Hand-over after the visit to a university coating laboratory

The laboratory deposits X-ray markers on small medical test pieces. It needs a consumable for its 2 inch magnetron guns: a round metal sputtering target, the disc that the argon plasma wears away to make the film. It and its partner laboratories would take about 200 a year.

**The film**
- One non-magnetic metal, at least 99.9% pure. The gun's magnets work through the target.
- Bulk density of at least 14 g/cm³, so that a thin marker shows on X-ray.
- It must last for months in warm saline. It carries no current, so a natural oxide skin is acceptable.

**The guns (these can't be changed)**
- The target drops into a round seat with a bore of 51.0 to 51.8 mm, depending on the gun. The corner at the seat's floor has a radius of up to 0.15 mm.
- The floor is water-cooled copper, with water at 20 °C. Some users add a thermal foil up to 0.3 mm thick.
- A clamp ring, concentric with the seat, presses on the edge of the face with about 1,000 N in all. Its bore is 44.8 to 48.8 mm. It must bear on flat metal all round, wherever the target sits in its seat.
- Ring and ground shield are set for a target 2.9 to 3.4 mm thick, not counting the foil.

**Duty**
- 250 W DC, with the target no hotter than 200 °C.
- Chamber pumped to 1e-6 mbar and baked at 150 °C before a run.
- Changed by hand, in thin gloves that must not tear.

**Price**
The laboratories buy from small research budgets. They want to pay less than 250 dollars for each target.

**Design reasoning**

**What the gun asks of the disc**

The target has no moving parts, so the work lies in its metal, its fit and its cooling. Three cases govern:
- Fit: the widest disc, hot, in the 51.0 mm seat, and the smallest disc, pushed to one side, in the 51.8 mm seat under the 48.8 mm ring.
- Clamping: 1,000 N on whatever flat strip is left under that ring.
- Heat: 250 W entering the face and leaving through the back.

**Choosing the metal that becomes the film**

1. **The metal is tantalum.** At 16.65 g/cm³ it passes the density limit of 14, it is non-magnetic, and its oxide skin protects it in saline. Platinum and gold would also serve, but a disc of this size holds 6.44 cm³. That is 138 g of platinum or 124 g of gold, at tens of dollars a gram or more, so the price rules both out. Tungsten is dense and cheaper, but it corrodes slowly in saline and is brittle at room temperature. Titanium and niobium are too light.

2. **The plate is ordered at 99.95% purity or better**, rolled and recrystallised. The laboratory asks for 99.9%, and handling and machining must not use up the difference. A fine, even grain through the thickness keeps the deposition rate steady as the face wears.

**One solid disc or a thin one on copper**

3. **The disc is solid tantalum.** A thin tantalum face bonded to a copper plate would save metal. The usual bond is indium, which melts at 157 °C. The bake at 150 °C comes close to that, and running at up to 200 °C passes it. A groove worn through the thin face would also put copper into the film. A solid disc has no joint to melt and no crevice to trap gas.

**A diameter between two failures**

4. **The diameter is 50.8 mm, held to ±0.05.** The upper limit comes from heat. From 20 to 200 °C the disc grows by 50.8 × 6.5e-6 × 180 = 0.06 mm. The largest disc, 50.85 mm, has 0.15 mm of play in the smallest seat when cold and 0.09 mm when hot, even if the seat stays cold. A nominal 50.9 mm could reach 50.95 mm and jam when hot in a cold seat.

   The lower limit comes from the clamp ring. In the 51.8 mm seat a disc of diameter D can sit (51.8 − D)/2 off centre. With a 0.2 mm edge break, the flat strip under the 48.8 mm ring is then (D − 48.8)/2 − 0.2 − (51.8 − D)/2 = D − 50.5 at its narrowest. That gives 0.3 mm at 50.8 and 0.25 mm at 50.75. A 50.5 mm disc would leave nothing.

5. **Both edges are broken by 0.2 mm at 45°.** Sharp turned edges would cut gloves and carry burrs. A break of 0.5 mm on the front would use up the flat strip: on a 50.75 mm disc pushed to one side, the flat would end 0.05 mm short of the ring. On the back, the break clears the seat's 0.15 mm corner radius. In a tight seat, a sharp edge would ride up on that radius and lift the disc off the copper.

6. **The narrow strip carries the clamp.** Spread round the 48.8 mm ring, 1,000 N is 1,000/(π × 48.8) = 6.5 N/mm. On the narrowest 0.25 mm this is 26 MPa. Annealed tantalum yields from about 140 MPa. The back has the same edge break as the front, so the metal under the strip is supported.

**Thickness, wear and heat**

7. **The thickness is 3.18 mm, held to ±0.05.** This is 1/8 inch and sits near the middle of the 2.9 to 3.4 mm that the ring and shield accept. A disc of 2.9 mm would carry 9% less metal to wear away. One near 3.4 mm would leave no room for tolerance.

8. **The back is as important as the face.** With the smallest ring, 250 W enters a circle of 44.8 mm, or 1,576 mm², which is 0.159 W/mm². Across the disc the mean drop is 0.159 × 3.18/0.057 = 9 K, and by estimate about 20 K under the wear track. The contact between disc and copper costs far more: I estimate 65 to 130 K at 250 W, still to be tested. The back is therefore a plain turned face, flat within 0.15 mm and free of burrs.

9. **Both faces are bare, fine-turned metal of Ra 0.4 µm.** A coating would end up in the film. So would abrasive grit, which beds itself in soft metal, so the faces are neither ground nor polished.

**Making 200 a year without wasting tantalum**

10. **The rim is wire-cut to its finished size from 4 mm plate, and only the faces and edge breaks are turned.** Turning the rim as well, in a jaw chuck, would need a stub to hold the disc by. With 2 mm of grip, that stub alone is 2,027 mm² × 2 mm × 16.65 g/cm³ = 67 g of tantalum turned to chips. With the rim already finished, soft jaws can hold the disc itself. A 2 mm grip on the straight rim leaves up to 3.18 − 2 × 0.2 − 2.0 = 0.78 mm between the jaws and the last edge break. A blanking die would not pay at 200 a year.

11. **The 4 mm plate leaves 0.41 mm to turn off each face.** The finished disc holds 6,439 mm³ of the blank's 8,107 mm³, or 79%, and weighs 107 g.

**Making the disc**
1. Buy levelled, annealed plate with a certificate of purity and grain. Nothing else is bought for the disc itself; foil, ring and shield belong to the gun.
2. Wire-cut the disc to 50.8 mm with molybdenum wire, which leaves no zinc or copper, and finish with trim cuts.
3. Grip the rim in bored soft jaws, face the back and break its edge.
4. Turn the disc over with the back against the jaws' step, so that the faces come out parallel. Face to 3.18 mm, running the tool past the centre so that no pip remains, and break the edge. The sputter face is cut last, so once finished it never lies against a jaw.
5. Degrease, pickle off the skin left by the wire cut, rinse in pure water, dry and bag.
6. Check diameter, thickness, flatness and mass.

**Fitting it to the gun**
1. Isolate the supply, vent the chamber, remove shield and ring, and wipe the copper.
2. Lay in the foil, if used, then the disc, back down.
3. Fit the ring and tighten its screws evenly.
4. Fit the shield and check that it is insulated from the cathode.
5. Turn on the water, pump down, let in argon, and raise the power in small steps behind a closed shutter. This also burns off the machined skin.

**Check against the brief**

| Target | Verdict |
|---|---|
| Seat of 51.0 to 51.8 mm | Met: at least 0.15 mm of play cold, 0.09 mm hot |
| Seat corner radius of 0.15 mm | Met: 0.2 mm edge break |
| Ring on flat metal all round | Met: 0.25 mm at the narrowest, with the edge break at 0.2 mm |
| Clamp force of 1,000 N | Met: 26 MPa against a yield of about 140 MPa |
| Thickness of 2.9 to 3.4 mm | Met: 3.13 to 3.23 mm |
| Density of 14 g/cm³, non-magnetic | Met: 16.65 g/cm³ |
| Purity of 99.9% | To be tested: plate ordered at 99.95%, certificate checked for each batch |
| Months in warm saline | To be tested on the film |
| 250 W below 200 °C | To be tested: depends on the clamped contact |
| Bake at 150 °C | Met: solid tantalum, no joint |
| 1e-6 mbar | To be tested: no pockets or coating |
| Safe for gloves | To be tested: both edges broken by 0.2 mm |
| 200 a year | Met: about four discs a week, each with a 160 mm wire cut and two turned faces; no die or mould needed |
| Below 250 dollars | Not costed; served by tantalum, thin plate and the wire-cut rim. Before release, prices for the 135 g blank, wire cutting, turning and cleaning must be obtained and added up |

**Trade-offs I accept, and one open point**
- The contact with the copper is the weak link. The disc is rated at 314 W, or 15.5 W/cm² of face, but a poor contact could take it past 200 °C at that power: my upper estimate gives 20 + 314/250 × (130 + 20) = 208 °C. That I don't accept, so the rating stays open. It must come down to 250 W unless tests show a contact, with foil if need be, that keeps the disc below 200 °C.
- The plasma wears a ring-shaped groove, so I expect only 25 to 40% of the metal to be used before the disc must be changed. The rest goes back for refining.
- Wire cutting is slow and uses up much of what the thinner plate saves. A shop with a vacuum chuck could turn the rim and leave less stock on the faces.

design.py (build123d, millimetres) builds the pieces and their assembly, and ends with product, the parts list, where each made piece names the folder of its shop programs. Its other words: bodies: what moves as one, the first standing still; order: each copy with the way it comes from, and how far; part_of: the larger machine; yearly: how many are made in a year; spec: the ratings, loads, sizes and flows of such a product.

FILE: design.py
"""Sputtering target: a plain, fine-turned disc that is clamped on a 2 inch magnetron gun."""

import math

from build123d import *


TARGET_D = 50.8  # standard target 50.8 x 3.18: the rim centres in a gun seat of 51.0 to 51.8
TARGET_T = 3.18
FACE_CHAMFER = 0.2  # leaves a flat land for a clamp ring with a bore of 44.8 to 48.8
BACK_CHAMFER = 0.2  # clears the corner of the seat, so that the flat back lies on the cooled copper

MATERIAL = "tantalum"
DENSITY = 16.65  # g/cm3


def make_target():
    """The back lies on z = 0, and the sputter face looks up."""
    with BuildPart() as target:
        with BuildSketch():
            Circle(TARGET_D / 2)
        extrude(amount=TARGET_T)
        chamfer(target.faces().sort_by(Axis.Z)[-1].edges(), FACE_CHAMFER)
        chamfer(target.faces().sort_by(Axis.Z)[0].edges(), BACK_CHAMFER)
    return target.part


if __name__ == "__main__":
    assembly = Compound(children=[
        Location((0, 0, 0)) * make_target(),  # Target-1
    ])

product = {
    "name": "Sputtering target, 2 inch",
    "yearly": 200,
    "part_of": "magnetron sputter gun",
    # Bare metal: the faces keep the tool's concentric marks, Ra 0.4, and the rim is finely wire-cut
    "pieces": {"Target": {"folder": "target", "material": MATERIAL, "finish": f"bright turned {MATERIAL}"}},
    "bodies": {"target": ["Target-1"]},
    "order": [{"put": ["Target-1"]}],
    "spec": {
        "size": [TARGET_D, TARGET_D, TARGET_T],
        "grams": round(math.pi / 4 * TARGET_D**2 * TARGET_T * DENSITY / 1000),
        "mates": [["Target-1", f"target {TARGET_D}"]],
        "vacuum": ["Target-1"],
        "wetted": ["Target-1"],
        "meets": ["Ar plasma"],
        "mbar": 1e-6,
        "bake_c": 150,
        "range_c": [20, 200],
        "watts": 314,  # DC that the disc bears when clamped on the gun's water-cooled cathode
        "loads": [{"on": "Target-1", "newtons": 1000, "way": [0, 0, -1]}],  # the gun's clamp ring, which bears only on the outer 0.8 to 2.8 of the face
    },
}
